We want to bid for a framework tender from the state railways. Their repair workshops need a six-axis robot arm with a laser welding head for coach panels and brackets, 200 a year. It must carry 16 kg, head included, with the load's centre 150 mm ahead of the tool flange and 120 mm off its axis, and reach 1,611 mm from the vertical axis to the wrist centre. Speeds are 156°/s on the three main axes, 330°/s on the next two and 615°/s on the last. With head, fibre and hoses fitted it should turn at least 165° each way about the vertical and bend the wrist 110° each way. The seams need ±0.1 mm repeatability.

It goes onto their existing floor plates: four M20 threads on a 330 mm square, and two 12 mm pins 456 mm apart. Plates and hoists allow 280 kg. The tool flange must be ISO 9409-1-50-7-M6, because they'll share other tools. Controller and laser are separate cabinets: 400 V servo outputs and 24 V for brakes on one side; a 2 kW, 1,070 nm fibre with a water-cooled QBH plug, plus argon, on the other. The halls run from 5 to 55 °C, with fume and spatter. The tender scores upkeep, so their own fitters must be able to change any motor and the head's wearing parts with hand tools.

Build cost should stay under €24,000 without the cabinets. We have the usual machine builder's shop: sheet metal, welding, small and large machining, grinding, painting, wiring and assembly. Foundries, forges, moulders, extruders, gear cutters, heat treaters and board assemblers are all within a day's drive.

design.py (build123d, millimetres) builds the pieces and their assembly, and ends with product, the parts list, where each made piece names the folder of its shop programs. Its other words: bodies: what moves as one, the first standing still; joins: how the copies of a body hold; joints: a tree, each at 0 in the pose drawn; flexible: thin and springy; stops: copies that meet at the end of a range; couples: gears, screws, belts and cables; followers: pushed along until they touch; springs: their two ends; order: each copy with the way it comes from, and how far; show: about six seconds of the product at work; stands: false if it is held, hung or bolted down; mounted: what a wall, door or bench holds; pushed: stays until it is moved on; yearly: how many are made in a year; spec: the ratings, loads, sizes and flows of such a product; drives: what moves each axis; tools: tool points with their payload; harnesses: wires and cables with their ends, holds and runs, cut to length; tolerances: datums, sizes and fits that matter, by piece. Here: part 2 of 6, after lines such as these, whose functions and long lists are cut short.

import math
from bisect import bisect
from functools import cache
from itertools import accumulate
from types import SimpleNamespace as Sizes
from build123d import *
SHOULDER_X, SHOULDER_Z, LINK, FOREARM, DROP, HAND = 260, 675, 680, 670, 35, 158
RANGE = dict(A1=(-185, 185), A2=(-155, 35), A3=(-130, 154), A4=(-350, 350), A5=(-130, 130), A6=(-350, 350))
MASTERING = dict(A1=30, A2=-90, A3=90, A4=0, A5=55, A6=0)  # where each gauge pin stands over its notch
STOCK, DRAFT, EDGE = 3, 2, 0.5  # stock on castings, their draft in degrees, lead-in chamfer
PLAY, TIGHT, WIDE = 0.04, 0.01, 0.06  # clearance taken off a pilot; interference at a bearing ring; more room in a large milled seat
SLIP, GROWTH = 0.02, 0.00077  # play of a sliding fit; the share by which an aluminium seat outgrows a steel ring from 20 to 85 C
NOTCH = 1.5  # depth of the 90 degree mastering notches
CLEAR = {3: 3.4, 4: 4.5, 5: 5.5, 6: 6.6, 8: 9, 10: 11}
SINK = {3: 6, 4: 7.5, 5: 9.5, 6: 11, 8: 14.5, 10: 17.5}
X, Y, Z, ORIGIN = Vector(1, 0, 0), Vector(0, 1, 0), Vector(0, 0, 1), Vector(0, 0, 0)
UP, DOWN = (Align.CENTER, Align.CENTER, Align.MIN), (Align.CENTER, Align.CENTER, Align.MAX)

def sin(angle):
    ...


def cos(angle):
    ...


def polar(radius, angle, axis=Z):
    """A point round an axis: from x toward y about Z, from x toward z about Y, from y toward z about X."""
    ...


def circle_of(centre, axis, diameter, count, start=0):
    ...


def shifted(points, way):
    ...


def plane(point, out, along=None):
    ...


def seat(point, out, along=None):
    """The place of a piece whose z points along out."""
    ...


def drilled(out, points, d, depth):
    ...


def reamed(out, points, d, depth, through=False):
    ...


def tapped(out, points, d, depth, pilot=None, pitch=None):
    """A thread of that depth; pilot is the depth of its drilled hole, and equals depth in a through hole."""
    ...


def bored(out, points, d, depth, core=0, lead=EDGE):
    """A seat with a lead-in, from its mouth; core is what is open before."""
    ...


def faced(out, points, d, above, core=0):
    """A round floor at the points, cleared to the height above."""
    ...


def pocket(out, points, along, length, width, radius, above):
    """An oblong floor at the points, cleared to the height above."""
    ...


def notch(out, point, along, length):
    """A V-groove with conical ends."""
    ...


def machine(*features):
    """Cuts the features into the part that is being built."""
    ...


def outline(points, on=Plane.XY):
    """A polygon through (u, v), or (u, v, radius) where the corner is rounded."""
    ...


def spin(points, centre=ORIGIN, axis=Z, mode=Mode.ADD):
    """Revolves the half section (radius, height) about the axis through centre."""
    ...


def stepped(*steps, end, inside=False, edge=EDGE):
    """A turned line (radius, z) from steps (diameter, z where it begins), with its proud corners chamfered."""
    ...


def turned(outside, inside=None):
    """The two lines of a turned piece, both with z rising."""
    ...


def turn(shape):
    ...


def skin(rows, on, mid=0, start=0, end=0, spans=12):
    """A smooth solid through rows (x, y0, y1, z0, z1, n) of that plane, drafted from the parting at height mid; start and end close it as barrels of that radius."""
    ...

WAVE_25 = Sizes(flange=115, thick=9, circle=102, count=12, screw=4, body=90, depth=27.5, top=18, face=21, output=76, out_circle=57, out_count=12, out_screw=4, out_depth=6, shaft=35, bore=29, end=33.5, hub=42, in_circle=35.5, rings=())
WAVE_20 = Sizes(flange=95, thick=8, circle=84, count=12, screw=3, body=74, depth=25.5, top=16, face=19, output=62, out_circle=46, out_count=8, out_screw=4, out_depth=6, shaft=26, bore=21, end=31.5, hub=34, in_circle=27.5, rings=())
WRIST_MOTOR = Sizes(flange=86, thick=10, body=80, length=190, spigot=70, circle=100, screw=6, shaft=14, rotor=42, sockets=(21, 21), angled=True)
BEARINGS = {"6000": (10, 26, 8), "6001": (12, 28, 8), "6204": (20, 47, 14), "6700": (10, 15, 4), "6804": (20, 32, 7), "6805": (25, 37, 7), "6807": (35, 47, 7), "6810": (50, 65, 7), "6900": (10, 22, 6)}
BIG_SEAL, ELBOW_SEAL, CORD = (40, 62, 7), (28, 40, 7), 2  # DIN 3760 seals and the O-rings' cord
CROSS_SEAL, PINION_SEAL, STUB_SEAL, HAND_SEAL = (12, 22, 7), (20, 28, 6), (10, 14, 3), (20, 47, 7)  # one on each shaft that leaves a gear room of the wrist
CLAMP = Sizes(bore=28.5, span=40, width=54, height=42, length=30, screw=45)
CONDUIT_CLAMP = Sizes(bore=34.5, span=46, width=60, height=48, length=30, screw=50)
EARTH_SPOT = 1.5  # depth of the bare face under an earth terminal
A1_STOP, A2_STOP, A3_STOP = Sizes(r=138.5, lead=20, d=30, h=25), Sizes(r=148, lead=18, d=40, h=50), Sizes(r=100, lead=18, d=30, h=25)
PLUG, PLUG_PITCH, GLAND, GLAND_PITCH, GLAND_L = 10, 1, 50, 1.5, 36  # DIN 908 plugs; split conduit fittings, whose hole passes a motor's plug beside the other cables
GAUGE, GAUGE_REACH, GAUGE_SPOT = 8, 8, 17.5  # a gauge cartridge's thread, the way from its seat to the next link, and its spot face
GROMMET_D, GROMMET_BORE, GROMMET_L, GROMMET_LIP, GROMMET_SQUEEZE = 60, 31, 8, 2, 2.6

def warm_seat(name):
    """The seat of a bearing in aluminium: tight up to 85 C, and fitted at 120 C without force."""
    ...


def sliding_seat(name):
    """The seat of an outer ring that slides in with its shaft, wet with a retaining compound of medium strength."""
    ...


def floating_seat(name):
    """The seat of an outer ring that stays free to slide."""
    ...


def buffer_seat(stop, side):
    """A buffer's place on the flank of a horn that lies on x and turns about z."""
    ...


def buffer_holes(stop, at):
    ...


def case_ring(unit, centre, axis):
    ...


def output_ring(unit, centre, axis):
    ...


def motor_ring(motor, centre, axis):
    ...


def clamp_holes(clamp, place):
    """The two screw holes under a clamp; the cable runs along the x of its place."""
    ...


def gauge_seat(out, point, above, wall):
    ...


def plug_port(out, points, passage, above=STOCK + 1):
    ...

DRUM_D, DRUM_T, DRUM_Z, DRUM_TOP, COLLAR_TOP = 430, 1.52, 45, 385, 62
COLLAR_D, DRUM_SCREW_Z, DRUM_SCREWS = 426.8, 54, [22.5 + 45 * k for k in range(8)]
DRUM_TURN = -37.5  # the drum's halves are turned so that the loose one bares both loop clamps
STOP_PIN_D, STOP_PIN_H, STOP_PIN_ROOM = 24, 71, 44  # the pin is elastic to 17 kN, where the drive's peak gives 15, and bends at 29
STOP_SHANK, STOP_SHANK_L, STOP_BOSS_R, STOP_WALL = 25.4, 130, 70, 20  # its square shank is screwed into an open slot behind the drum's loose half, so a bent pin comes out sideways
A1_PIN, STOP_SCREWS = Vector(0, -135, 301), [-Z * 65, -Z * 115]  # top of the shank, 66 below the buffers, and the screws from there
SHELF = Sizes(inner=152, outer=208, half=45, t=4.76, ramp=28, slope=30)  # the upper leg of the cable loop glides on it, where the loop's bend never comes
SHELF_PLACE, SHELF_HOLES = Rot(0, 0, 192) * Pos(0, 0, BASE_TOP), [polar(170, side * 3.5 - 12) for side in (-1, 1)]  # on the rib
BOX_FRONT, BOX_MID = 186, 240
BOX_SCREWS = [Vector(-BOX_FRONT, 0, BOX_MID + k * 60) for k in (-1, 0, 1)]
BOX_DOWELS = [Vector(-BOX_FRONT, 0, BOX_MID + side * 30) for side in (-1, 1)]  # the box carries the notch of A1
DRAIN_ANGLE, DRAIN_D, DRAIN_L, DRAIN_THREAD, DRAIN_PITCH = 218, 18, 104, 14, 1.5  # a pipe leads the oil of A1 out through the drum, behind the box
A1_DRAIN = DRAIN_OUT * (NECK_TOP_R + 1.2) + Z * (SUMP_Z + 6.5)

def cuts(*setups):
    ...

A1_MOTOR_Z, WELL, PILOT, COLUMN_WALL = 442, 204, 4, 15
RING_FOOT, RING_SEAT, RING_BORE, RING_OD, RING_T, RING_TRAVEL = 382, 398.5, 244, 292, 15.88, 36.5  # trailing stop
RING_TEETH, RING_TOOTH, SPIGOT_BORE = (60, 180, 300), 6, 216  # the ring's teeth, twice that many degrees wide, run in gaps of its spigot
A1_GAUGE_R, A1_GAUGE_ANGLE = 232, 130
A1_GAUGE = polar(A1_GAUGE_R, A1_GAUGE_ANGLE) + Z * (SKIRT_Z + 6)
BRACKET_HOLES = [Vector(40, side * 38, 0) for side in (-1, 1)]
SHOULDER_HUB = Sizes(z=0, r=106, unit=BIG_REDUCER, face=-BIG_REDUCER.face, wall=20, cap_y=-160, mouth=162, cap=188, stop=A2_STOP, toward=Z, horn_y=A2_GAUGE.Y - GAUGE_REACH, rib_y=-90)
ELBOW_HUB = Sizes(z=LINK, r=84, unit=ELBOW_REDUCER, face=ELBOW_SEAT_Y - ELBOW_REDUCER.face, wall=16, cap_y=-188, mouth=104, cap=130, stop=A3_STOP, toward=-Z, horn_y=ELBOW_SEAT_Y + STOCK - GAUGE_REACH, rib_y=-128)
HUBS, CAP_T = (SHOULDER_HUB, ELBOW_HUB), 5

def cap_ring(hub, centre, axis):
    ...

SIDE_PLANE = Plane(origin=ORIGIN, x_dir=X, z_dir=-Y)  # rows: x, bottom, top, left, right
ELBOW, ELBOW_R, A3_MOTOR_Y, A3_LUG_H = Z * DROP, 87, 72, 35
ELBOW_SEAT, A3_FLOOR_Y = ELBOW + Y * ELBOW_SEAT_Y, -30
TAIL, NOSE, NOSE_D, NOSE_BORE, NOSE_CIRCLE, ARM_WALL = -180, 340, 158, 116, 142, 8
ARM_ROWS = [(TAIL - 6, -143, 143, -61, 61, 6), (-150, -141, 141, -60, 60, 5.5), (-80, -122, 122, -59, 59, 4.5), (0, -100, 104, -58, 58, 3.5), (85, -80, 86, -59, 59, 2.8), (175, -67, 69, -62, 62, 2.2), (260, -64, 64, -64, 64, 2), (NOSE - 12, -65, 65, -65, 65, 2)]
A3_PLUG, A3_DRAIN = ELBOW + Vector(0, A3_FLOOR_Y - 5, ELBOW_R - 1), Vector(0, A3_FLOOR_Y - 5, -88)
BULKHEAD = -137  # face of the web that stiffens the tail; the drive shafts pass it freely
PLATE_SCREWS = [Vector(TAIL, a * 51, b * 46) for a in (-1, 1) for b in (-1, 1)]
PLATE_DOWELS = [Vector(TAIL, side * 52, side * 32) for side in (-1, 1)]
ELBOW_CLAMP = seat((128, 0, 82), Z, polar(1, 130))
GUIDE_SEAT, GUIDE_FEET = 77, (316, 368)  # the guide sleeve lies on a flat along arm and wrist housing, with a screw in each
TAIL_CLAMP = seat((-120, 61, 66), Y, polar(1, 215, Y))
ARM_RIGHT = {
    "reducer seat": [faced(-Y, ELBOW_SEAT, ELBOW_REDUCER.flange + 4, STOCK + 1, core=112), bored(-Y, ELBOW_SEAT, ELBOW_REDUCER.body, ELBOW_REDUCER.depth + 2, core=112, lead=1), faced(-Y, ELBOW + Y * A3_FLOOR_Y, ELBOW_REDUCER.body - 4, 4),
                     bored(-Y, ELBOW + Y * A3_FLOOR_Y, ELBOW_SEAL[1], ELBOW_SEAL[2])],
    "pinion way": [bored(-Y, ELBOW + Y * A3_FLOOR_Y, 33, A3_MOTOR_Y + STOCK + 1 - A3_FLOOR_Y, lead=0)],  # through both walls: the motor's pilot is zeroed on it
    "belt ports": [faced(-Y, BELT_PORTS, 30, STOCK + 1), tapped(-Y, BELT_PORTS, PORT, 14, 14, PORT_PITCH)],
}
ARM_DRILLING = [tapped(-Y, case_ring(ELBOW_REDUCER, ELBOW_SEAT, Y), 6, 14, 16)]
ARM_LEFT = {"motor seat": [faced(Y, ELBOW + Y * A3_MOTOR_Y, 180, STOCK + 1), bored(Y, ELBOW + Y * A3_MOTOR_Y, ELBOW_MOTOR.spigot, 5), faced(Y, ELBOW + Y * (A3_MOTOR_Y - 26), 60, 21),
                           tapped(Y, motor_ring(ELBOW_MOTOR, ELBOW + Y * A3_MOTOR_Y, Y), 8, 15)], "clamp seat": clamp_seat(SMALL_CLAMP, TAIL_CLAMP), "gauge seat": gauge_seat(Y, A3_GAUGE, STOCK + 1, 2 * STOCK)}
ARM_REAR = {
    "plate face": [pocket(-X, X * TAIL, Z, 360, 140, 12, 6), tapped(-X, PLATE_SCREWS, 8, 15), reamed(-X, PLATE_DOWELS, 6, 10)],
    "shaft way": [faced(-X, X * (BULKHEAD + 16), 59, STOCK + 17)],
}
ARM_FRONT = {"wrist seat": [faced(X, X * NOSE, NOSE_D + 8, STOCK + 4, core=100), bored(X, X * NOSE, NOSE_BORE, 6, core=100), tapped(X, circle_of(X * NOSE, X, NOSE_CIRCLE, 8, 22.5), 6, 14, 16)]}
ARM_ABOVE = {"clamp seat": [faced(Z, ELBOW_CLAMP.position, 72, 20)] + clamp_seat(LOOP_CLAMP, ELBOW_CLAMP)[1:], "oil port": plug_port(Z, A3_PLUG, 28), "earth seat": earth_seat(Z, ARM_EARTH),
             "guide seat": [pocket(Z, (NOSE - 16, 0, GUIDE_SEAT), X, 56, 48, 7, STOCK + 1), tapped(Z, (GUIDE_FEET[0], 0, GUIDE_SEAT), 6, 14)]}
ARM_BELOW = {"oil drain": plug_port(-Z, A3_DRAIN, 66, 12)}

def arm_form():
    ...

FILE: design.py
@cache
def arm_core():
    """The room of belts and drive shafts, with a print at each end."""
    w = ARM_WALL
    rows = [(x, low + w + 1, high - w - 1, left + w, right - w, n) for x, low, high, left, right, n in ARM_ROWS]
    with BuildPart() as core:
        add(skin([(TAIL - 60, *rows[0][1:]), *rows], SIDE_PLANE, spans=24))
        spin([(0, NOSE - 20), (53, NOSE - 20), (53, NOSE + 60), (0, NOSE + 63)], ORIGIN, X)
        spin([(0, -70), (84, -70), (83, -42), (73, -40), (72, A3_FLOOR_Y + 10, 5), (0, A3_FLOOR_Y + 10)], ELBOW, Y, Mode.SUBTRACT)
        spin([(0, A3_MOTOR_Y - 25), (76, A3_MOTOR_Y - 25), (84, 70), (0, 70)], ELBOW, Y, Mode.SUBTRACT)
        with Locations(seat(ELBOW_SEAT + polar(A3_STOP.r, sum(RANGE["A3"]) / 2, Y) + Y * 34, -Y)):
            Cone(36, 48, 30, align=UP, mode=Mode.SUBTRACT)
        spin([(0, -12), (12, -12), (12, 56), (0, 56)], A3_DRAIN, mode=Mode.SUBTRACT)
        with Locations(A3_DRAIN + Vector(0, -12, 22)):
            Box(20, 24, 68, mode=Mode.SUBTRACT)
        with Locations(X * (BULKHEAD + 5.5)):
            Box(17, 120, 90, mode=Mode.SUBTRACT)
        with BuildSketch(Plane.YZ.offset(TAIL - 6)):
            with Locations(*[(p.Y * 1.1, p.Z * 0.9) for p in PLATE_SCREWS]):
                RectangleRounded(25, 32, 8)
        extrude(amount=30, mode=Mode.SUBTRACT)
        with Locations(ELBOW_CLAMP.position - Z * 9):
            Box(60, 64, 22, mode=Mode.SUBTRACT)
        with Locations(TAIL_CLAMP * Pos(0, 0, -9)):
            Box(20, 48, 20, mode=Mode.SUBTRACT)
    return core.part


def make_arm_housing():
    with BuildPart() as arm:
        add(arm_form())
        add(arm_core(), mode=Mode.SUBTRACT)
        machine(*cuts(ARM_RIGHT, ARM_LEFT, ARM_REAR, ARM_FRONT, ARM_ABOVE, ARM_BELOW), *ARM_DRILLING)
    return arm.part


# ---------------------------------------------------------------- wrist housing: z along A4 from the arm's nose, y up
A4_SEAT, HOUSING_L, HOUSING_END_D, SKIRT_BORE, HOUSING_GRIP = 65, 100, 142, 127, 58
WRIST_HOUSING = turned([*stepped((NOSE_BORE - PLAY - WIDE, -PILOT), (NOSE_D, 0), end=30)[:-2], (NOSE_D / 2, 30), (HOUSING_END_D / 2, HOUSING_L - 1), (HOUSING_END_D / 2 - 1, HOUSING_L)],
                       stepped((106, -PILOT), (WAVE_25.body, A4_SEAT - 18), (SKIRT_BORE, A4_SEAT), end=HOUSING_L, inside=True))
HOUSING_SCREWS = circle_of(Z * HOUSING_GRIP, Z, NOSE_CIRCLE, 8, 22.5)
FORK_FLANGE_D = SKIRT_BORE - 3
A4_GAUGE = Vector(-FORK_FLANGE_D / 2 - GAUGE_REACH, 0, 90)  # on the right side
HOUSING_FRONT = {"flange screws": [faced(Z, HOUSING_SCREWS, SINK[6], HOUSING_L - HOUSING_GRIP), drilled(Z, HOUSING_SCREWS, CLEAR[6], 10)]}
HOUSING_DRILLING = [tapped(Z, case_ring(WAVE_25, Z * A4_SEAT, Z), 4, 9)]
HOUSING_REAR = {"flange screws": [drilled(-Z, shifted(HOUSING_SCREWS, -Z * HOUSING_GRIP), CLEAR[6], HOUSING_GRIP - 9)]}
HOUSING_ABOVE = {"guide seat": [pocket(Y, (0, GUIDE_SEAT, 24), Z, 72, 48, 7, 3), tapped(Y, (0, GUIDE_SEAT, GUIDE_FEET[1] - NOSE), 6, 14)]}
HOUSING_RIGHT = {"gauge seat": gauge_seat(-X, A4_GAUGE, 4, 8)}


def make_wrist_housing():
    with BuildPart() as housing:
        turn(WRIST_HOUSING)
        machine(*cuts(HOUSING_FRONT, HOUSING_REAR, HOUSING_ABOVE, HOUSING_RIGHT), *HOUSING_DRILLING)
    return housing.part


# ---------------------------------------------------------------- fork and belt covers, about the wrist centre
A4_FACE = NOSE + A4_SEAT + WAVE_25.face - FOREARM
FORK_FLANGE_T = 16
FORK_ROOT, ROOT_R, FORK_SIDE, FORK_GAP, CROTCH, FORK_TOP, GEAR_ROOM = A4_FACE + FORK_FLANGE_T, 70, 62, 33, -108, 45, 48
BELT_PITCH, BELT_W, WRIST_TEETH, ARM_TEETH = 5, 9, 32, 40  # HTD 5M
A5_BELT, A6_BELT, ARM_BELT, BELT_BACK = 510, 490, 385, 1.15  # pitch lengths, and the back above the pitch line
TAKE_UP, THROW = 10, 1.5  # a roller on the back of each wrist belt takes up this length, and 1 more or less as its eccentric is turned
ROLLER_R = BEARINGS["6001"][1] / 2 + BELT_BACK
A5_APEX, A6_APEX, MOTOR_STEP = -(A5_BELT - TAKE_UP - WRIST_TEETH * BELT_PITCH) / 2, -(A6_BELT - TAKE_UP - WRIST_TEETH * BELT_PITCH) / 2, (ARM_BELT - ARM_TEETH * BELT_PITCH) / 2
GEAR_BACK, SLEEVE_D, SLEEVE_CIRCLE = 32, 45, 55  # the mitre gears' mounting distance and their sleeves
A5_FACE, HAND_SIDE, A5_GAUGE_R, EAR_R = 30, 31.5, 80, 9
CHEEK_SEAT = A5_FACE + WAVE_25.face - WAVE_25.thick
CHEEK, WAIST_X = (51, 36, 70), -92  # half heights at the rear, the waist and the A5 axis
COVER_DOME = {-2: CHEEK, 10: (49.5, 35.6, 67.5), 20: (45.5, 35.2, 61), 29: (39.5, 34.2, 50.5), 36: (32, 29.5, 38), 41: (21, 18, 23), 43.5: (8, 6, 9)}  # the same half heights, at each height above the gasket
COVER_ROOM = {-2: (38, 31.8, 56), 10: (37.5, 31.4, 55.2), 20: (36.8, 31, 52.5), 28: (34.5, 30.2, 45.5), 33: (29, 26.5, 36.5), 37: (19, 16, 21), 39: (7, 5, 8)}
GASKET_T, COVER_GRIP = 1, 9
COVER_Y = FORK_SIDE + 0.8 * GASKET_T
COVER_WAYS = [(X * A5_APEX, 45.5, a) for a in (105, 180, 255)] + [(ORIGIN, 64, a) for a in (-125, -42, 42, 125)]
COVER_SCREWS = [centre + polar(r, a) for centre, r, a in COVER_WAYS]
FORK_SCREWS = [X * (FORK_ROOT + 12) + polar(55, a + b, X) for a in (90, 270) for b in (-20, 0, 20)]
A5_STOP = Sizes(x=-117, z=24, slope=30, d=30, h=12, stud=6, stud_l=6, room=44)  # polyurethane buffers between the cheeks, on seats that slope as the tilting housing's flank does when it meets them
A5_BUFFERS = {side: plane((A5_STOP.x, 0, side * A5_STOP.z), polar(1, side * A5_STOP.slope, Y), polar(1, side * (A5_STOP.slope + 90), Y)) for side in (1, -1)}
EAR_WAY = polar(1, 180 - MASTERING["A5"], Y)
FORK_PLUG, A5_GAUGE = Vector(A5_APEX, 0, FORK_TOP), EAR_WAY * A5_GAUGE_R + Y * (HAND_SIDE + GAUGE_REACH)


def waisted(heights, less=0, on=Plane.XY):
    """The side outline of the fork: a round end at each pulley, and a hollow waist between."""
    rear, waist, front = [h - less for h in heights]
    with BuildSketch(on, mode=Mode.PRIVATE) as sketch:
        with BuildLine():
            for centre, r, way in ((A5_APEX, rear, -1), (0, front, 1)):
                hollow = ((centre - WAIST_X) ** 2 + waist**2 - r**2) / (2 * (r - waist))
                x, y = centre + (WAIST_X - centre) * r / (r + hollow), (waist + hollow) * r / (r + hollow)
                ThreePointArc((x, y), (centre + way * r, 0), (x, -y))
                for side in (-1, 1):
                    TangentArc((WAIST_X, side * waist), (x, side * y), tangent=(way, 0))
        make_face()
    return sketch.sketch


def sleeve_ring(centre, axis):
    return circle_of(centre, axis, SLEEVE_CIRCLE, 4, 45)


def pitch_d(teeth):
    return teeth * BELT_PITCH / math.pi


def belt_dip(span):
    """The slope and free length of a wrist belt on each side of its roller, and the roller's place from the first pulley."""
    radii = pitch_d(WRIST_TEETH) / 2 + ROLLER_R
    slopes = [(k / 100, (span / 2 - radii * sin(k / 100)) / cos(k / 100)) for k in range(4500)]
    slope, free = next((a, free) for a, free in slopes if 2 * (radii * math.radians(a) + free) >= span + TAKE_UP)
    return Sizes(slope=slope, free=free, roller=Vector(span / 2, radii * cos(slope) - free * sin(slope)))


def cheek_cuts(out, apex):
    face = out * FORK_SIDE
    return {"cover face": [pocket(out, face - X * 80, X, 340, 170, 26, 10), tapped(out, [face + X * p.X + Z * p.Y for p in COVER_SCREWS], 4, 8)],
            "A5 seat": [bored(out, face, WAVE_25.flange + 1, FORK_SIDE - CHEEK_SEAT), bored(out, out * CHEEK_SEAT, WAVE_25.body, CHEEK_SEAT - FORK_GAP + 6)],
            "eccentric": [tapped(out, (seat(face + X * apex, out) * Pos(belt_dip(-apex).roller + X * THROW)).position, 6, 12)],
            "sleeve seat": [bored(out, face + X * apex, SLEEVE_D, FORK_SIDE - 6), tapped(out, sleeve_ring(face + X * apex, Y), 4, 9)]}


def crown_cuts(out, height):
    return {"gap": [pocket(out, X * (CROTCH + 100) - out, X, 200, 2 * FORK_GAP, 10, height + 2)],
            "screw channel": [pocket(out, X * (FORK_ROOT + 12 + 45) + out * FORK_TOP, X, 90, 60, 5, ROOT_R - FORK_TOP)]}


FORK_LEFT, FORK_RIGHT = cheek_cuts(Y, A5_APEX) | {"gauge seat": [pocket(Y, A5_GAUGE + EAR_WAY * 4, EAR_WAY, 24, 38, 5, STOCK + 2), *gauge_seat(Y, A5_GAUGE, 0, 11)[1:]]}, cheek_cuts(-Y, A6_APEX)
FORK_DRILLING = [tapped(out, holes, 4, CHEEK_SEAT - FORK_GAP, CHEEK_SEAT - FORK_GAP) for out, holes in ((Y, case_ring(WAVE_25, Y * CHEEK_SEAT, Y)), (-Y, circle_of(-Y * CHEEK_SEAT, Y, WAVE_25.circle, 6)))]
FORK_DRILLING += [tapped(on.z_dir, on.origin, A5_STOP.stud, A5_STOP.stud_l + 1.5, A5_STOP.stud_l + 3) for on in A5_BUFFERS.values()]
FORK_SLOPES = {side: {"buffer seat": [pocket(on.x_dir, on.origin + (on.z_dir - on.x_dir) * A5_STOP.room / 2, on.z_dir, A5_STOP.room, 2 * FORK_GAP, 10, A5_STOP.room)]} for side, on in A5_BUFFERS.items()}
EAR_TOP = A5_GAUGE.Z + EAR_R
FORK_ABOVE = crown_cuts(Z, EAR_TOP) | {"grease port": [tapped(Z, FORK_PLUG, PLUG, 10, 26, PLUG_PITCH)]}
FORK_BELOW = crown_cuts(-Z, CHEEK[2])
FORK_REAR = {"root face": [faced(-X, X * FORK_ROOT, 2 * ROOT_R + 8, STOCK + 4), drilled(-X, shifted(FORK_SCREWS, -X * 12), CLEAR[6], 13)],
             "gear room": [bored(-X, X * FORK_ROOT, GEAR_ROOM, A6_APEX + GEAR_BACK - 1 - FORK_ROOT), bored(-X, X * (A6_APEX + GEAR_BACK - 1), sliding_seat("6900"), BEARINGS["6900"][2] + 1, lead=1),
                           faced(-X, X * (A6_APEX + GEAR_BACK + BEARINGS["6900"][2] + 1), 17.5, 1)]}


@cache
def fork_core():
    """The gear room, with a print through each of its three mouths."""
    with BuildPart() as core:
        spin([(0, FORK_ROOT - 42), (GEAR_ROOM / 2 - STOCK, FORK_ROOT - 40), (GEAR_ROOM / 2 - STOCK, A6_APEX + GEAR_BACK - 4, 4), (0, A6_APEX + GEAR_BACK - 4)], ORIGIN, X)
        for out, apex in ((Y, A5_APEX), (-Y, A6_APEX)):
            spin([(0, 0), (SLEEVE_D / 2 - STOCK, 0), (SLEEVE_D / 2 - STOCK, FORK_SIDE + 30), (0, FORK_SIDE + 32)], X * apex, out)
    return core.part


@cache
def fork_casting():
    side, gap = FORK_SIDE + STOCK, FORK_GAP - STOCK
    with BuildPart() as fork:
        extrude(waisted(CHEEK, on=Plane.XZ), ROOT_R + 2, both=True)
        spin([(0, FORK_ROOT - STOCK - 3), (ROOT_R, FORK_ROOT - STOCK - 3), (ROOT_R, FORK_ROOT + 10, 30), (CHEEK[1] - 2, CROTCH), (0, CROTCH)], ORIGIN, X)
        extrude(outline([(side, -75), (side + 2.5, 0), (side, 75), (-side, 75), (-side - 2.5, 0), (-side, -75)], Plane.YZ), 300, both=True, mode=Mode.INTERSECT)
        extrude(outline([(FORK_ROOT - STOCK, -75), (FORK_ROOT - STOCK - 2, 0), (FORK_ROOT - STOCK, 75), (80, 75), (80, -75)], Plane.XZ), 80, both=True, mode=Mode.INTERSECT)
        ear = extrude(outline([(A5_GAUGE.X - 20, 20), (A5_GAUGE.X + 24, 20), (A5_GAUGE.X + EAR_R - 2, EAR_TOP, 8), (A5_GAUGE.X - EAR_R + 2, EAR_TOP, 8)], Plane.XZ), 60, both=True, mode=Mode.PRIVATE)  # for the gauge
        add(ear & extrude(outline([(gap - 3, 20), (A5_GAUGE.Y + 4.5, 20), (A5_GAUGE.Y + 2.5, EAR_TOP + 1), (gap - 3, EAR_TOP + 1)], Plane.YZ), 100, both=True, mode=Mode.PRIVATE))
        for way in (Z, -Z):
            with BuildSketch(plane(X * (CROTCH + STOCK + 102), way)):
                RectangleRounded(200, 2 * gap - 4, 10)
            extrude(amount=EAR_TOP + 2, taper=-1.5, mode=Mode.SUBTRACT)
    return fork.part


def make_fork():
    with BuildPart() as fork:
        add(fork_casting())
        machine(*cuts(FORK_LEFT, FORK_RIGHT, FORK_ABOVE, FORK_BELOW, FORK_REAR, *FORK_SLOPES.values()), *FORK_DRILLING)
    return fork.part


COVER_INSIDE = {"gasket land": [pocket(-Z, -X * 76, X, 330, 170, 26, 3)], "screw holes": [drilled(-Z, COVER_SCREWS, CLEAR[4], COVER_GRIP)]}
COVER_OUTSIDE = {"screw pockets": [pocket(Z, centre + polar(r + 4.5, a) + Z * COVER_GRIP, polar(1, a), 18, 10, 5, 21) for centre, r, a in COVER_WAYS]}


@cache
def cover_core():
    with BuildPart() as room:
        loft([waisted(heights, on=Plane.XY.offset(z)) for z, heights in COVER_ROOM.items()])
        loft([waisted(COVER_ROOM[-2], less, Plane.XY.offset(z)) for less, z in ((1, -20), (0, -2))])
    return room.part


@cache
def cover_casting():
    with BuildPart() as cover:
        loft([waisted(heights, on=Plane.XY.offset(z)) for z, heights in COVER_DOME.items()])
        add(cover_core(), mode=Mode.SUBTRACT)
    return cover.part


def make_belt_cover():
    with BuildPart() as cover:
        add(cover_casting())
        machine(*cuts(COVER_INSIDE, COVER_OUTSIDE))
    return cover.part


# ---------------------------------------------------------------- tilting housing, about the wrist centre
FLANGE_T = 16
A6_FACE = HAND - FLANGE_T
A6_SEAT, HAND_ROOM, HAND_WALL, TRUNNION_CIRCLE, HAND_SEAL_X = A6_FACE - WAVE_20.face, 67, 4.5, 78, 37
A6_BEARING_X = HAND_SEAL_X + HAND_SEAL[2] + 2  # it floats: the reducer places the shaft
HAND_TAIL, HAND_HUMP, HAND_NOSE_R, HAND_FLAT_X = 98, 68, 53, -6
HAND_FLAT = (2 * (A5_GAUGE_R + EAR_R + 2 - HAND_FLAT_X), 10)
HAND_ROWS = [(-HAND_TAIL, -81, 81, -35, 35, 4), (25, -76, 76, -35, 35, 4), (58, -68.5, 68.5, -33, 33, 3), (76, -64, 64, -33.5, 33.5, 2.2), (92, -60, 60, -41, 41, 2), (108, -56.5, 56.5, -50, 50, 2),
             (A6_SEAT + STOCK, -HAND_NOSE_R, HAND_NOSE_R, -HAND_NOSE_R, HAND_NOSE_R, 2)]
HAND_PLUG, A5_NOTCH = Vector(-10, 0, 78), Vector(-A5_GAUGE_R, HAND_SIDE, 0)


def trunnion_ring(centre, axis):
    return circle_of(centre, axis, TRUNNION_CIRCLE, 6, 30)


HAND_RIGHT = {"trunnion seat": [faced(-Y, (HAND_FLAT_X, -HAND_SIDE, 0), *HAND_FLAT), bored(-Y, -Y * HAND_SIDE, HAND_ROOM, HAND_SIDE + A5_FACE - HAND_WALL), tapped(-Y, trunnion_ring(-Y * HAND_SIDE, Y), 4, 9, 10.5)]}
HAND_LEFT = {"reducer seat": [faced(Y, (HAND_FLAT_X, HAND_SIDE, 0), *HAND_FLAT), bored(Y, Y * HAND_SIDE, WAVE_25.output, HAND_SIDE - A5_FACE), drilled(Y, output_ring(WAVE_25, Y * A5_FACE, Y), CLEAR[4], HAND_WALL)], "mastering": [notch(Y, A5_NOTCH, X, 6)]}
HAND_FRONT = {"reducer seat": [faced(X, X * A6_SEAT, 108, STOCK + 3), bored(X, X * A6_SEAT, WAVE_20.body, WAVE_20.depth + 1), tapped(X, case_ring(WAVE_20, X * A6_SEAT, X), 3, 9)],
              "bearing seat": [bored(X, X * (A6_SEAT - WAVE_20.depth - 1), floating_seat("6204"), A6_SEAT - WAVE_20.depth - 1 - HAND_SEAL_X, lead=1), faced(X, X * 22, 44, HAND_SEAL_X - 22)]}
HAND_ABOVE = {"grease port": plug_port(Z, HAND_PLUG, 14, 5)}


@cache
def hand_form():
    with BuildPart() as hand:
        add(skin(HAND_ROWS, SIDE_PLANE, start=HAND_HUMP))
        spin([(0, A6_SEAT + 0.2), (HAND_NOSE_R + 1, A6_SEAT + 0.7), (HAND_NOSE_R + 1, A6_SEAT + STOCK + 1), (0, A6_SEAT + 2 * STOCK)], ORIGIN, X)
    return hand.part


@cache
def hand_core():
    """The gear room, with prints through the trunnion's and the reducer's seats."""
    mouth, seat_r = HAND_ROOM / 2 - STOCK, WAVE_20.body / 2 - STOCK
    with BuildPart() as core:
        spin([(0, -18), (68, -18, 8), (68, 21, 8), (0, 22)], -X * 19, Y)
        split(bisect_by=Plane.YZ.offset(24), keep=Keep.BOTTOM)
        spin([(0, -65), (mouth - 2, -65), (mouth, 0), (mouth - 1, 22, 4), (0, 22)], ORIGIN, Y)
        spin([(0, 10), (19, 10), (20, A6_SEAT - 23), (seat_r, A6_SEAT - 23, 4), (seat_r, A6_SEAT + 40), (0, A6_SEAT + 42)], ORIGIN, X)
    return core.part


def make_tilting_housing():
    with BuildPart() as hand:
        add(hand_form())
        add(hand_core(), mode=Mode.SUBTRACT)
        machine(*cuts(HAND_RIGHT, HAND_LEFT, HAND_FRONT, HAND_ABOVE))
    return hand.part


# ---------------------------------------------------------------- cable drum, connector box and resolver board
BOX_W, BOX_H, BOX_REAR, BOX_WALL, BOX_FLOOR = 200, 180, 306, 6, 8  # gasket and grommet seal the box; the drum only guards jacketed cables, and drains
BOX_RIM = plane(Vector(-BOX_REAR - STOCK, 0, BOX_MID), X)
BOX_WINDOW = Vector(-BOX_FRONT, -54, BOX_MID - 10)  # the harness's way into the drum
BOX_PAD_Z = BOX_MID + BOX_H / 2 + 12
NOTCH_POST_FOOT = polar(A1_GAUGE_R, A1_GAUGE_ANGLE + MASTERING["A1"]) + Z * BOX_PAD_Z
DRUM_WINDOW, DRUM_HOLE = Sizes(middle=180 - DRUM_TURN, z=BOX_MID, angle=55, height=BOX_H - 2, corner=10), 7  # the window for the box
DRAIN_HOLE = Sizes(middle=DRAIN_ANGLE - DRUM_TURN, z=A1_DRAIN.Z, d=DRAIN_D + 3)
SEAM_W = 19  # the drum's halves are bolted together; the front one slides out under the turntable to bare the cable loop
SEAM_HOLES = [Vector(0, side * (DRUM_D / 2 + 11), z) for side in (-1, 1) for z in (90, 225, 360)]
BOX_MOUTH, PLATE_T = seat((-BOX_REAR, 0, BOX_MID), -X), 4.76
PLATE_PLACE, PLATE_EARTH = BOX_MOUTH * Pos(0, 0, 0.8 * GASKET_T), Vector(80, -46, 0)
PLATE_HOLES = [Vector(a * 89, b * 79, 0) for a in (-1, 1) for b in (-1, 1)] + [Vector(0, b * 83, 0) for b in (-1, 1)]
POWER_SOCKET, DATA_SOCKET = Vector(52, 22, 0), seat((-270, BOX_W / 2 - 2, BOX_MID + 30), Y)  # the data socket is in the box's left wall, clear of the motor cable
POWER_FRAME, POWER_CUTOUT, DATA_HOLE = (43, 113), (35, 86), 20  # size 16B heavy-duty housing; M23 flange socket
POWER_HOLES = [Vector(a * 16, b * 51.5, 0) for a in (-1, 1) for b in (-1, 1)]
DATA_HOLES = [Vector(a * 14, b * 14, 0) for a in (-1, 1) for b in (-1, 1)]
BOARD_W, BOARD_H, BOARD_T, BOARD_MID, STANDOFF = 96, 130, 1.6, Vector(-32, 0, 0), 12
BOARD_HOLES = [Vector(a * (BOARD_W / 2 - 5), b * (BOARD_H / 2 - 5), 0) for a in (-1, 1) for b in (-1, 0, 1)]
RESOLVER_HEADERS, DATA_HEADER = [Vector(-28, 52.5 - 21 * k, 0) for k in range(6)], Vector(4, -54, 0)
EARTH_POINT = Vector(EARTH_SPOT - BOX_FRONT - BOX_FLOOR, 40, BOX_MID + 55)  # on a bare spot face
BOX_BACK = {"plate face": [pocket(-X, BOX_MOUTH.position, Y, BOX_W + 40, BOX_H + 40, 26, STOCK + 1), tapped(-X, [(BOX_MOUTH * Pos(p)).position for p in PLATE_HOLES], 5, 13)], "earth seat": [faced(-X, EARTH_POINT, 22, STOCK)]}
BOX_FACE = {"seat": [pocket(X, BOX_SCREWS[1], Y, BOX_W + 20, BOX_H + 20, 26, STOCK + 1), drilled(X, BOX_SCREWS, CLEAR[8], BOX_FLOOR), reamed(X, BOX_DOWELS, 6 + SLIP, BOX_FLOOR, True),
                     tapped(X, EARTH_POINT + X * (BOX_FLOOR - EARTH_SPOT), 5, BOX_FLOOR, BOX_FLOOR)], "grommet seat": [bored(X, BOX_WINDOW, GROMMET_D, BOX_FLOOR + 1)]}
BOX_LEFT = {"data socket seat": [pocket(Y, DATA_SOCKET.position, X, 42, 42, 6, 3), drilled(Y, DATA_SOCKET.position, DATA_HOLE, BOX_WALL), tapped(Y, [(DATA_SOCKET * Pos(p)).position for p in DATA_HOLES], 3, BOX_WALL, BOX_WALL)]}
BOX_ABOVE = {"pad": [pocket(Z, (-260, 0, BOX_PAD_Z), Y, BOX_W + 40, 150, 26, STOCK + 2)], "notch post": [tapped(Z, NOTCH_POST_FOOT, GAUGE, 11, 14)]}


def make_drum_cover():
    outer, t = DRUM_D / 2, DRUM_T
    with BuildPart() as half:
        with BuildSketch(Plane.XY.offset(DRUM_Z)) as profile:
            Circle(outer)
            Rectangle(2 * t, DRUM_D + 2 * SEAM_W)
            Circle(outer - t, mode=Mode.SUBTRACT)
            split(bisect_by=Plane.YZ)
            for x, radius in ((t, t), (0, 2 * t)):
                fillet([v for v in profile.vertices() if abs(v.X - x) < 1e-6 and abs(v.Y) < outer], radius)
        extrude(amount=DRUM_TOP - DRUM_Z)
        machine(*[drilled(polar(1, a), polar(outer, a) + Z * DRUM_SCREW_Z, DRUM_HOLE, 4) for a in DRUM_SCREWS if cos(a) > 0], drilled(X, shifted(SEAM_HOLES, X * t), DRUM_HOLE, t))
    return half.part


def make_cable_drum():
    half = make_drum_cover()
    with BuildPart() as drum:
        add(half, rotation=(0, 0, 180))
        middle, angle, height, corner = DRUM_WINDOW.middle, DRUM_WINDOW.angle, DRUM_WINDOW.height, DRUM_WINDOW.corner
        inner = angle - math.degrees(4 * corner / (DRUM_D - DRUM_T))
        for arc, high in ((angle, height / 2 - corner), (inner, height / 2)):
            radial = polar(1, middle - arc / 2)
            revolve(outline([(200, -high), (230, -high), (230, high), (200, high)], Plane(origin=Z * BOX_MID, x_dir=radial, z_dir=radial.cross(Z))), Axis.Z, arc, mode=Mode.SUBTRACT)
        machine(*[drilled(polar(1, a), [polar(230, a) + Z * (BOX_MID + side * (height / 2 - corner)) for side in (-1, 1)], 2 * corner + 0.2, 30) for a in (middle - inner / 2, middle + inner / 2)])
        machine(drilled(polar(1, DRAIN_HOLE.middle), polar(230, DRAIN_HOLE.middle) + Z * DRAIN_HOLE.z, DRAIN_HOLE.d, 30))
    return drum.part


def box_mouth():
    with BuildSketch(mode=Mode.PRIVATE) as mouth:  # a rib under each screw of the plate
        Rectangle(BOX_W - 2 * BOX_WALL, BOX_H - 2 * BOX_WALL)
        with Locations(*PLATE_HOLES):
            Circle(8, mode=Mode.SUBTRACT)
        fillet([v for v in mouth.vertices() if abs(v.X) > BOX_W / 2 - BOX_WALL - 0.01 or abs(v.Y) > BOX_H / 2 - BOX_WALL - 0.01], 6)
    return mouth.sketch


@cache
def box_core():
    with BuildPart() as core:
        with BuildSketch(BOX_RIM) as room:
            add(box_mouth())
        extrude(amount=BOX_REAR + STOCK - BOX_FRONT - BOX_FLOOR, taper=1.2)
        fillet(core.edges().group_by(Axis.X)[-1], 3)
        extrude(room.sketch, -30, taper=DRAFT)
    return core.part


@cache
def box_casting():
    with BuildPart() as box:
        with BuildSketch(BOX_RIM):
            RectangleRounded(BOX_W, BOX_H, 12)
        extrude(amount=BOX_REAR - BOX_FRONT + 2 * STOCK, taper=1.2)
        with BuildSketch(plane(Vector(BOX_RIM.origin.X, NOTCH_POST_FOOT.Y, BOX_PAD_Z - 8), X)):  # for the notch post
            RectangleRounded(24, 24, 4)
        extrude(amount=NOTCH_POST_FOOT.X + 10 - BOX_RIM.origin.X, taper=1.2)
        add(box_core(), mode=Mode.SUBTRACT)
    return box.part


def make_connector_box():
    with BuildPart() as box:
        add(box_casting())
        machine(*cuts(BOX_BACK, BOX_FACE, BOX_LEFT, BOX_ABOVE))
    return box.part


def plate_blank():
    with BuildSketch(mode=Mode.PRIVATE) as blank:
        RectangleRounded(BOX_W, BOX_H, 12)
        with Locations(POWER_SOCKET):
            RectangleRounded(*POWER_CUTOUT, 2, mode=Mode.SUBTRACT)
        with Locations(*PLATE_HOLES):
            Circle(CLEAR[5] / 2, mode=Mode.SUBTRACT)
    return blank.sketch


def make_connector_plate():
    with BuildPart() as plate:
        extrude(plate_blank(), PLATE_T)
        machine(*PLATE_DRILLING)
    return plate.part


PLATE_DRILLING = [tapped(Z, shifted(POWER_HOLES, POWER_SOCKET + Z * PLATE_T), 4, PLATE_T, PLATE_T),
                  drilled(Z, shifted(BOARD_HOLES, BOARD_MID + Z * PLATE_T), CLEAR[3], PLATE_T), tapped(Z, PLATE_EARTH + Z * PLATE_T, 5, PLATE_T, PLATE_T)]


def make_plate_gasket():
    with BuildPart() as gasket:
        with BuildSketch():
            RectangleRounded(BOX_W, BOX_H, 12)
            add(box_mouth(), mode=Mode.SUBTRACT)
            with Locations(*PLATE_HOLES):
                Circle(CLEAR[5] / 2, mode=Mode.SUBTRACT)
        extrude(amount=GASKET_T)
    return gasket.part


def make_resolver_board():
    with BuildPart() as board:
        with BuildSketch():
            Rectangle(BOARD_W, BOARD_H)
            with Locations(*BOARD_HOLES):
                Circle(1.6, mode=Mode.SUBTRACT)
        extrude(amount=BOARD_T)
    return board.part


# ---------------------------------------------------------------- trailing stop, loop shelf, drain, cable bracket, hub caps, gauge cartridge
DOG_INSIDE, DOG_W, DOG_H = 126, 22, 29  # the dog hangs under the ring, and carries the buffers of A1
DOG_PLACE, DOG_BUFFERS = Rot(0, 0, 90), Pos(0, 0, -A1_STOP.d / 2 - EDGE)  # opposite the stop pin
DOG_SCREWS, DOG_DOWEL = [Vector(135.5, side * 15, 0) for side in (-1, 1)], X * 135.5
DOG_CUTS = {"screw holes": [drilled(Z, DOG_SCREWS, CLEAR[10], DOG_H)], "dowel hole": [reamed(Z, DOG_DOWEL, 10, 16)]}
RING_DRILLING = [tapped(Z, [(DOG_PLACE * Pos(p + Z * RING_T)).position for p in DOG_SCREWS], 10, RING_T, RING_T), reamed(Z, (DOG_PLACE * Pos(DOG_DOWEL + Z * RING_T)).position, 10 + SLIP, RING_T, True)]
STOP_PIN_CONE, STOP_PIN_SINK = 6, 7
STOP_PIN = turned([(STOP_PIN_D / 2 + STOP_PIN_CONE, z) for z in (-STOP_SHANK_L, 0)] + [(STOP_PIN_D / 2, STOP_PIN_CONE), *stepped((STOP_PIN_D, 0), end=STOP_PIN_H + STOP_PIN_CONE, edge=1)[2:]])
STOP_PIN_SCREWS = shifted(STOP_SCREWS, Y * (STOP_PIN_SINK - STOP_SHANK / 2))
STOP_PIN_CUTS = {"screw holes": [faced(-Y, STOP_PIN_SCREWS, SINK[6], STOP_PIN_SINK), drilled(-Y, STOP_PIN_SCREWS, CLEAR[6], STOP_SHANK - STOP_PIN_SINK)]}
SUNK_HEAD = 11.2  # ISO 10642 M5
SHELF_DRILLING = bored(Z, shifted(SHELF_HOLES, Z * SHELF.t), CLEAR[5], SHELF.t, lead=(SUNK_HEAD - CLEAR[5]) / 2 + 0.2)
DRAIN_PIPE = turned(stepped((DRAIN_THREAD, -12), (DRAIN_THREAD - 2.2, -3), (DRAIN_D, 0), end=DRAIN_L, edge=1), [((PLUG - PLUG_PITCH) / 2, z) for z in (-12, DRAIN_L)])  # set in thread sealant
DRAIN_FLATS, DRAIN_MOUTH = (16, DRAIN_L - 10, DRAIN_L), tapped(Z, Z * DRAIN_L, PLUG, 10, pitch=PLUG_PITCH)
BRACKET_T, BRACKET_W, BRACKET_FACE, BRACKET_H, BRACKET_END, BRACKET_DROP, BRACKET_CORNERS = 3.04, 96, CONDUIT_CLAMP.height / 2, 62, 80, 70, (28, 15)
RISER_CLAMP, TABLE_CLAMP = seat((BRACKET_FACE, 0, 44), -X, Z), seat((BRACKET_END, 0, -36), X, polar(1, -40, X))
BRACKET_DRILLING = [drilled(out, clamp_holes(clamp, place), CLEAR[6], BRACKET_T) for out, clamp, place in ((-X, CONDUIT_CLAMP, RISER_CLAMP), (X, CLAMP, TABLE_CLAMP))] + [drilled(Z, shifted(BRACKET_HOLES, Z * BRACKET_T), CLEAR[6], BRACKET_T)]
CAP_BOSS, CAP_SPIGOT, CAP_GROOVE = 11, 8, 4.5  # an O-ring seals the spigot

# The mastering probe sits on a cartridge's nose and presses its sprung pin onto the next link; where the pin drops deepest into the notch, the axis is at its mastering angle
CARTRIDGE_TIP, CARTRIDGE_FLOOR, CARTRIDGE_H, CARTRIDGE_BORE, GAUGE_CAP_H, GAUGE_PIN_D, GAUGE_POINT = 1 - GAUGE_REACH, 1, 11, 6, 3, 3, 0.6
GAUGE_COLLAR, GAUGE_STROKE = CARTRIDGE_H - GAUGE_CAP_H - 1, GAUGE_REACH + CARTRIDGE_TIP + NOTCH - GAUGE_POINT / 2
CARTRIDGE = turned(stepped((GAUGE, CARTRIDGE_TIP), (6.4, -2), (11.4, 0), (9, 6), end=CARTRIDGE_H, edge=0.7), stepped((GAUGE_PIN_D, CARTRIDGE_TIP), (CARTRIDGE_BORE, CARTRIDGE_FLOOR), end=CARTRIDGE_H, inside=True, edge=0))
CARTRIDGE_FLATS = (10, 0, CARTRIDGE_H)
GAUGE_PIN = turned([(GAUGE_POINT / 2, CARTRIDGE_TIP), *stepped((GAUGE_PIN_D - PLAY, CARTRIDGE_TIP + 2), (5.5, GAUGE_COLLAR), (GAUGE_PIN_D - PLAY, GAUGE_COLLAR + 1), end=CARTRIDGE_H + 2.5, edge=0)])
GAUGE_CAP = turned(stepped((CARTRIDGE_BORE - PLAY, 0), end=GAUGE_CAP_H, edge=0.3), [(GAUGE_PIN_D / 2 + 0.05, z) for z in (0, GAUGE_CAP_H)])
GAUGE_SPRING = Sizes(wire=0.4, outer=5, coils=4, free=8, fitted=GAUGE_COLLAR - CARTRIDGE_FLOOR)
POST_H = A1_GAUGE.Z - GAUGE_REACH - BOX_PAD_Z
NOTCH_POST = turned(stepped((GAUGE, -10), (6.4, -2), (15, 0), end=POST_H, edge=0.7))
POST_FLATS, POST_NOTCH = (13, POST_H - 8, POST_H), notch(Z, Z * POST_H, X, 0)


def ring_blank():
    with BuildSketch(mode=Mode.PRIVATE) as blank:
        Circle(RING_OD / 2)
        Circle(RING_BORE / 2 + 0.2, mode=Mode.SUBTRACT)
        for tooth in RING_TEETH:
            add(outline([tuple(polar(r, tooth + side * RING_TOOTH))[:2] for side in (-1, 1) for r in (SPIGOT_BORE / 2 + 1, RING_BORE / 2 + 3)[::side]]))
    return blank.sketch


def make_trailing_stop_ring():
    with BuildPart() as ring:
        extrude(ring_blank(), RING_T)
        machine(*RING_DRILLING)
    return ring.part


def dog_outline():
    flank = buffer_seat(A1_STOP, 1).position
    return outline([(x, side * (flank.Y + (x - flank.X) * sin(A1_STOP.lead) / cos(A1_STOP.lead))) for side in (-1, 1) for x in (DOG_INSIDE, DOG_INSIDE + DOG_W)[::side]])


def make_stop_dog():
    with BuildPart() as dog:
        extrude(dog_outline(), -DOG_H)
        machine(*cuts(DOG_CUTS), *buffer_holes(A1_STOP, DOG_BUFFERS))
    return dog.part


def make_stop_pin():
    with BuildPart() as pin:
        turn(STOP_PIN)
        Box(STOP_SHANK, STOP_SHANK, 2 * STOP_SHANK_L, mode=Mode.INTERSECT)
        machine(*cuts(STOP_PIN_CUTS))
    return pin.part


def shelf_end(side):
    """The inner corner of an end of the shelf: x runs on round the neck, and y up."""
    return Plane(origin=polar(SHELF.inner, side * SHELF.half), x_dir=polar(side, side * SHELF.half + 90), z_dir=polar(side, side * SHELF.half))


def shelf_sector():
    with BuildSketch(mode=Mode.PRIVATE) as sector:
        Circle(SHELF.outer)
        Circle(SHELF.inner, mode=Mode.SUBTRACT)
        add(outline([(0, 0), *[tuple(polar(2 * SHELF.outer, side * SHELF.half))[:2] for side in (-1, 1)]]), mode=Mode.INTERSECT)
    return sector.sketch


def make_loop_shelf():
    t, down = SHELF.t, polar(SHELF.ramp, -SHELF.slope)
    with BuildPart() as shelf:
        extrude(shelf_sector(), t)
        for side in (-1, 1):
            with BuildSketch(shelf_end(side)):
                with BuildLine():
                    under, over = [CenterArc((0, -t), radius, 90, -SHELF.slope) for radius in (t, 2 * t)]
                    Polyline(under @ 1, under @ 1 + down, over @ 1 + down, over @ 1)
                    Line(under @ 0, over @ 0)
                make_face()
            extrude(amount=SHELF.outer - SHELF.inner, dir=polar(1, side * SHELF.half))
        machine(SHELF_DRILLING)
    return shelf.part


def make_drain_pipe():
    return turned_piece(DRAIN_PIPE, DRAIN_MOUTH, flats=DRAIN_FLATS)


def make_cable_bracket():
    t = BRACKET_T
    with BuildPart() as bracket:
        drop = [(BRACKET_END - t, 0, t), (BRACKET_END - t, -BRACKET_DROP), (BRACKET_END, -BRACKET_DROP), (BRACKET_END, t, 2 * t)]
        extrude(outline([(BRACKET_FACE, 0, 2 * t), *drop, (BRACKET_FACE + t, t, t), (BRACKET_FACE + t, BRACKET_H), (BRACKET_FACE, BRACKET_H)], Plane.XZ), BRACKET_W / 2, both=True)
        for tip, radius in zip((0, -1), BRACKET_CORNERS):
            fillet(bracket.edges().filter_by(Axis.X).group_by(Axis.Z)[tip], radius)
        machine(*BRACKET_DRILLING)
    return bracket.part


def cap_shape(hub):
    spigot = (hub.mouth - 0.2, -CAP_SPIGOT), (hub.mouth - 1.6 * CORD, -CAP_GROOVE - 0.7 * CORD), (hub.mouth - 0.2, 0.7 * CORD - CAP_GROOVE)
    return turned([*stepped(*spigot, (hub.cap, 0), end=CAP_T, edge=0.3), (hub.cap / 2 - 14, CAP_T), (34, CAP_BOSS)], stepped((GLAND, -CAP_SPIGOT), end=CAP_BOSS, inside=True, edge=0.2))


def cap_drilling(hub):
    return [drilled(Z, cap_ring(hub, Z * CAP_T, Z), CLEAR[5], CAP_T)]


def turned_piece(shape, *features, keyway=None, flats=None, socket=None):
    """A turned piece with its holes; keyway is (width, reach from the axis), flats and socket are hexagons (across flats, from, to)."""
    with BuildPart() as piece:
        turn(shape)
        if keyway:
            Box(keyway[1], keyway[0], 1000, align=(Align.MIN, Align.CENTER, Align.CENTER), mode=Mode.SUBTRACT)
        for hexagon in filter(None, (flats, socket)):
            with BuildSketch(Plane.XY.offset(hexagon[1])):
                if hexagon is flats:
                    Circle(0.7 * hexagon[0])
                RegularPolygon(hexagon[0] / 2, 6, major_radius=False, mode=Mode.SUBTRACT if hexagon is flats else Mode.ADD)
            extrude(amount=hexagon[2] - hexagon[1], mode=Mode.SUBTRACT)
        machine(*features)
    return piece.part


def make_shoulder_cap():
    return turned_piece(cap_shape(SHOULDER_HUB), *cap_drilling(SHOULDER_HUB))


def make_elbow_cap():
    return turned_piece(cap_shape(ELBOW_HUB), *cap_drilling(ELBOW_HUB))


def make_gauge_cartridge():
    return turned_piece(CARTRIDGE, flats=CARTRIDGE_FLATS)


def make_gauge_pin():
    return turned_piece(GAUGE_PIN)


def make_gauge_cap():
    return turned_piece(GAUGE_CAP)


def make_gauge_spring():
    return ring(GAUGE_SPRING.outer, GAUGE_SPRING.outer - 2 * GAUGE_SPRING.wire, GAUGE_SPRING.fitted)


def make_notch_post():
    return turned_piece(NOTCH_POST, POST_NOTCH, flats=POST_FLATS)


# ---------------------------------------------------------------- guide sleeve: z along the forearm, y up. The dress pack slides in it, and draws its slack from the loop behind the arm
GUIDE_D, GUIDE_MOUTH_D, GUIDE_START, GUIDE_END = 68, 59, 270, 444
GUIDE_BORE, GUIDE_FLAT, GUIDE_GRIP = 50.8, 32.5, 3.7  # the bore passes the fibre's plug, and the screws' heads lie below it
GUIDE_PLACE = seat(Z * (GUIDE_SEAT + GUIDE_FLAT), X)
GUIDE = turned([(GUIDE_MOUTH_D / 2, GUIDE_START), (GUIDE_D / 2, GUIDE_START + 36), (GUIDE_D / 2, GUIDE_END - 20), (GUIDE_MOUTH_D / 2, GUIDE_END)],
               [(GUIDE_BORE / 2 + flare, z) for flare, z in ((2.5, GUIDE_START), (0, GUIDE_START + 10), (0, GUIDE_END - 10), (2.5, GUIDE_END))])
GUIDE_SCREWS = [Vector(0, GUIDE_GRIP - GUIDE_FLAT, z) for z in GUIDE_FEET]
GUIDE_BELOW = {"sole": [pocket(-Y, (0, -GUIDE_FLAT, (GUIDE_START + GUIDE_END) / 2), Z, GUIDE_END - GUIDE_START, 30, 10, 2)], "screw holes": [drilled(-Y, shifted(GUIDE_SCREWS, -Y * GUIDE_GRIP), CLEAR[6], GUIDE_GRIP)]}
GUIDE_ABOVE = {"screw seats": [faced(Y, GUIDE_SCREWS, SINK[6], GUIDE_D / 2 - GUIDE_SCREWS[0].Y)]}


def make_guide_sleeve():
    return turned_piece(GUIDE, *cuts(GUIDE_BELOW, GUIDE_ABOVE))


# ---------------------------------------------------------------- motor plate, pulleys and drive shafts in the arm
# The nested shafts rest on the A6 motor's shaft at the rear and on their hexagons at the front, and nowhere else. To change a belt, four screws come out and the whole unit is drawn back by hand.
MOTOR_PLATE = (120, 284, 12.7, 28)  # width, height, thickness, corner
MOTOR_FACE = TAIL - MOTOR_PLATE[2]
PLATE_TOP = Z * MOTOR_PLATE[2]
MOTOR_SLIDE, NUT_SINK = 2, 8  # the belted motors slide this far each way, to fit and to tension their belts; their nuts slide in the plate's inner face
BELTED_MOTORS = [Y * side * MOTOR_STEP for side in (-1, 1)]
SLIDE_SCREWS = [p for centre in BELTED_MOTORS for p in motor_ring(WRIST_MOTOR, centre, Z)]
DOWEL_HOLE, DOWEL_SLOT = [Vector(-p.Y, p.Z, 0) for p in PLATE_DOWELS]  # one dowel places the plate, and the other clocks it in a slot
MOTOR_PLATE_INSIDE = {"nut slots": [pocket(-Z, shifted(SLIDE_SCREWS, Z * NUT_SINK), Y, 14.2 + 2 * MOTOR_SLIDE, 10.2, 5.1, NUT_SINK)]}
MOTOR_PLATE_CUTS = {
    "motor seat": [bored(Z, PLATE_TOP, WRIST_MOTOR.spigot, MOTOR_PLATE[2] + 0.5), tapped(Z, motor_ring(WRIST_MOTOR, PLATE_TOP, Z), 6, MOTOR_PLATE[2], MOTOR_PLATE[2])],
    "motor slots": [pocket(Z, shifted(points, -Z * 0.5), Y, width + 2 * MOTOR_SLIDE, width, width / 2, MOTOR_PLATE[2] + 0.5) for points, width in ((BELTED_MOTORS, WRIST_MOTOR.spigot + 0.1), (SLIDE_SCREWS, CLEAR[6]))],
    "plate screws": [drilled(Z, [PLATE_TOP + Vector(-p.Y, p.Z, 0) for p in PLATE_SCREWS], CLEAR[8], MOTOR_PLATE[2]), reamed(Z, PLATE_TOP + DOWEL_HOLE, 6, MOTOR_PLATE[2], True)],
    "dowel slot": [pocket(Z, DOWEL_SLOT - Z * 0.5, DOWEL_SLOT.normalized(), 8, 6 + PLAY, 3 + PLAY / 2, MOTOR_PLATE[2] + 0.5)],
}
TOOTH_FACE, RIM, GROOVE_W, GROOVE_DEPTH, PITCH_LINE = 10.5, 2, 3.2, 2.2, 0.57
KEYS = {3: (1.8, 1.4), 4: (2.5, 1.8), 5: (3, 2.3)}  # DIN 6885: depth in the shaft and in the hub
KEY_L = 16
A5_TRACK, A4_TRACK = TAIL + 2, TAIL + 16.5  # rear edges of the two belts' teeth
A4_TUBE = Sizes(start=-96, length=456, d=34.925, bore=27.4, end=34, seat=23, key=4, hexagon=27, socket=22)
A5_TUBE = Sizes(start=-124, length=458, d=25.4, bore=18.4, end=25, seat=24, key=4, hexagon=18, socket=19)
A6_ROD = Sizes(start=-151, length=462, d=14.287, bore=0, end=14, seat=23, key=5, hexagon=8, socket=12)


def tip_d(teeth):
    return round(pitch_d(teeth) - 2 * PITCH_LINE, 2)


def hub_keyway(bore, key):
    return key, bore / 2 + KEYS[key][1]


def key_seat(d, key, z, length=KEY_L):
    return pocket(X, (d / 2 - KEYS[key][0], 0, z), Z, length, key, key / 2, KEYS[key][0] + 0.5)


def set_screw_hole(outer, bore, z):
    return tapped(Y, (0, outer / 2, z), 4, (outer - bore) / 2 + 1, (outer - bore) / 2 + 1)


ARM_TIP, WRIST_TIP, ARM_RIM, WRIST_RIM = tip_d(ARM_TEETH), tip_d(WRIST_TEETH), 68, 56
MOTOR_PULLEY_L = A4_TRACK - A5_TRACK + TOOTH_FACE + RIM
MOTOR_BORE = stepped((WRIST_MOTOR.shaft, 0), end=MOTOR_PULLEY_L, inside=True)
A5_MOTOR_PULLEY = Sizes(teeth=ARM_TEETH, track=RIM, keyway=hub_keyway(WRIST_MOTOR.shaft, 5), holes=[set_screw_hole(28, WRIST_MOTOR.shaft, 21)],
                        shape=turned(stepped((ARM_RIM, 0), (ARM_TIP, RIM), (28, RIM + TOOTH_FACE), end=MOTOR_PULLEY_L, edge=0.3), MOTOR_BORE))
A4_MOTOR_PULLEY = Sizes(teeth=ARM_TEETH, track=MOTOR_PULLEY_L - TOOTH_FACE, keyway=hub_keyway(WRIST_MOTOR.shaft, 5), holes=[set_screw_hole(28, WRIST_MOTOR.shaft, 5.5)],
                        shape=turned(stepped((28, 0), (ARM_RIM, MOTOR_PULLEY_L - TOOTH_FACE - RIM), (ARM_TIP, MOTOR_PULLEY_L - TOOTH_FACE), end=MOTOR_PULLEY_L, edge=0.3), MOTOR_BORE))
A5_PULLEY_L, A4_PULLEY_L = A5_TUBE.start + A5_TUBE.seat - A5_TRACK, A4_TUBE.start + A4_TUBE.seat - A4_TRACK
A5_SHAFT_PULLEY = Sizes(teeth=ARM_TEETH, track=0, keyway=hub_keyway(A5_TUBE.end, 4), holes=[set_screw_hole(34.5, A5_TUBE.end, A5_PULLEY_L - 10)],
                        shape=turned(stepped((ARM_TIP, 0), (ARM_RIM, TOOTH_FACE), (38.5, TOOTH_FACE + RIM), (35 + TIGHT, A4_TRACK - A5_TRACK), (34.5, A4_TRACK - A5_TRACK + 8), end=A5_PULLEY_L, edge=0.3),
                                     stepped((warm_seat("6805"), 0), (33, 7), (A5_TUBE.end + 2, 9), (A5_TUBE.end, A5_PULLEY_L - 25), end=A5_PULLEY_L, inside=True, edge=0.3)))
A4_SHAFT_PULLEY = Sizes(teeth=ARM_TEETH, track=0, keyway=hub_keyway(A4_TUBE.end, 4), holes=[set_screw_hole(44, A4_TUBE.end, A4_PULLEY_L - 10)],
                        shape=turned(stepped((ARM_TIP, 0), (ARM_RIM, TOOTH_FACE), (52, TOOTH_FACE + RIM), (44, 20), end=A4_PULLEY_L, edge=0.3),
                                     stepped((sliding_seat("6807"), 0), (43, 7), (38.5, 9), (A4_TUBE.end, A4_PULLEY_L - 24), end=A4_PULLEY_L, inside=True, edge=0.3)))
COUPLING_COLLAR = 9
COUPLING_L = A6_ROD.start + A6_ROD.seat - A5_TRACK
COUPLING = Sizes(keyway=hub_keyway(WRIST_MOTOR.shaft, 5), holes=[set_screw_hole(28, WRIST_MOTOR.shaft, -COUPLING_COLLAR / 2)],
                 shape=turned(stepped((28, -COUPLING_COLLAR), (25 + TIGHT, 0), (24.2, 8), end=COUPLING_L), stepped((WRIST_MOTOR.shaft, -COUPLING_COLLAR), end=COUPLING_L, inside=True)))


def make_motor_plate():
    with BuildPart() as plate:
        with BuildSketch():
            RectangleRounded(*MOTOR_PLATE[:2], MOTOR_PLATE[3])
        extrude(amount=MOTOR_PLATE[2])
        machine(*cuts(MOTOR_PLATE_CUTS, MOTOR_PLATE_INSIDE))
    return plate.part
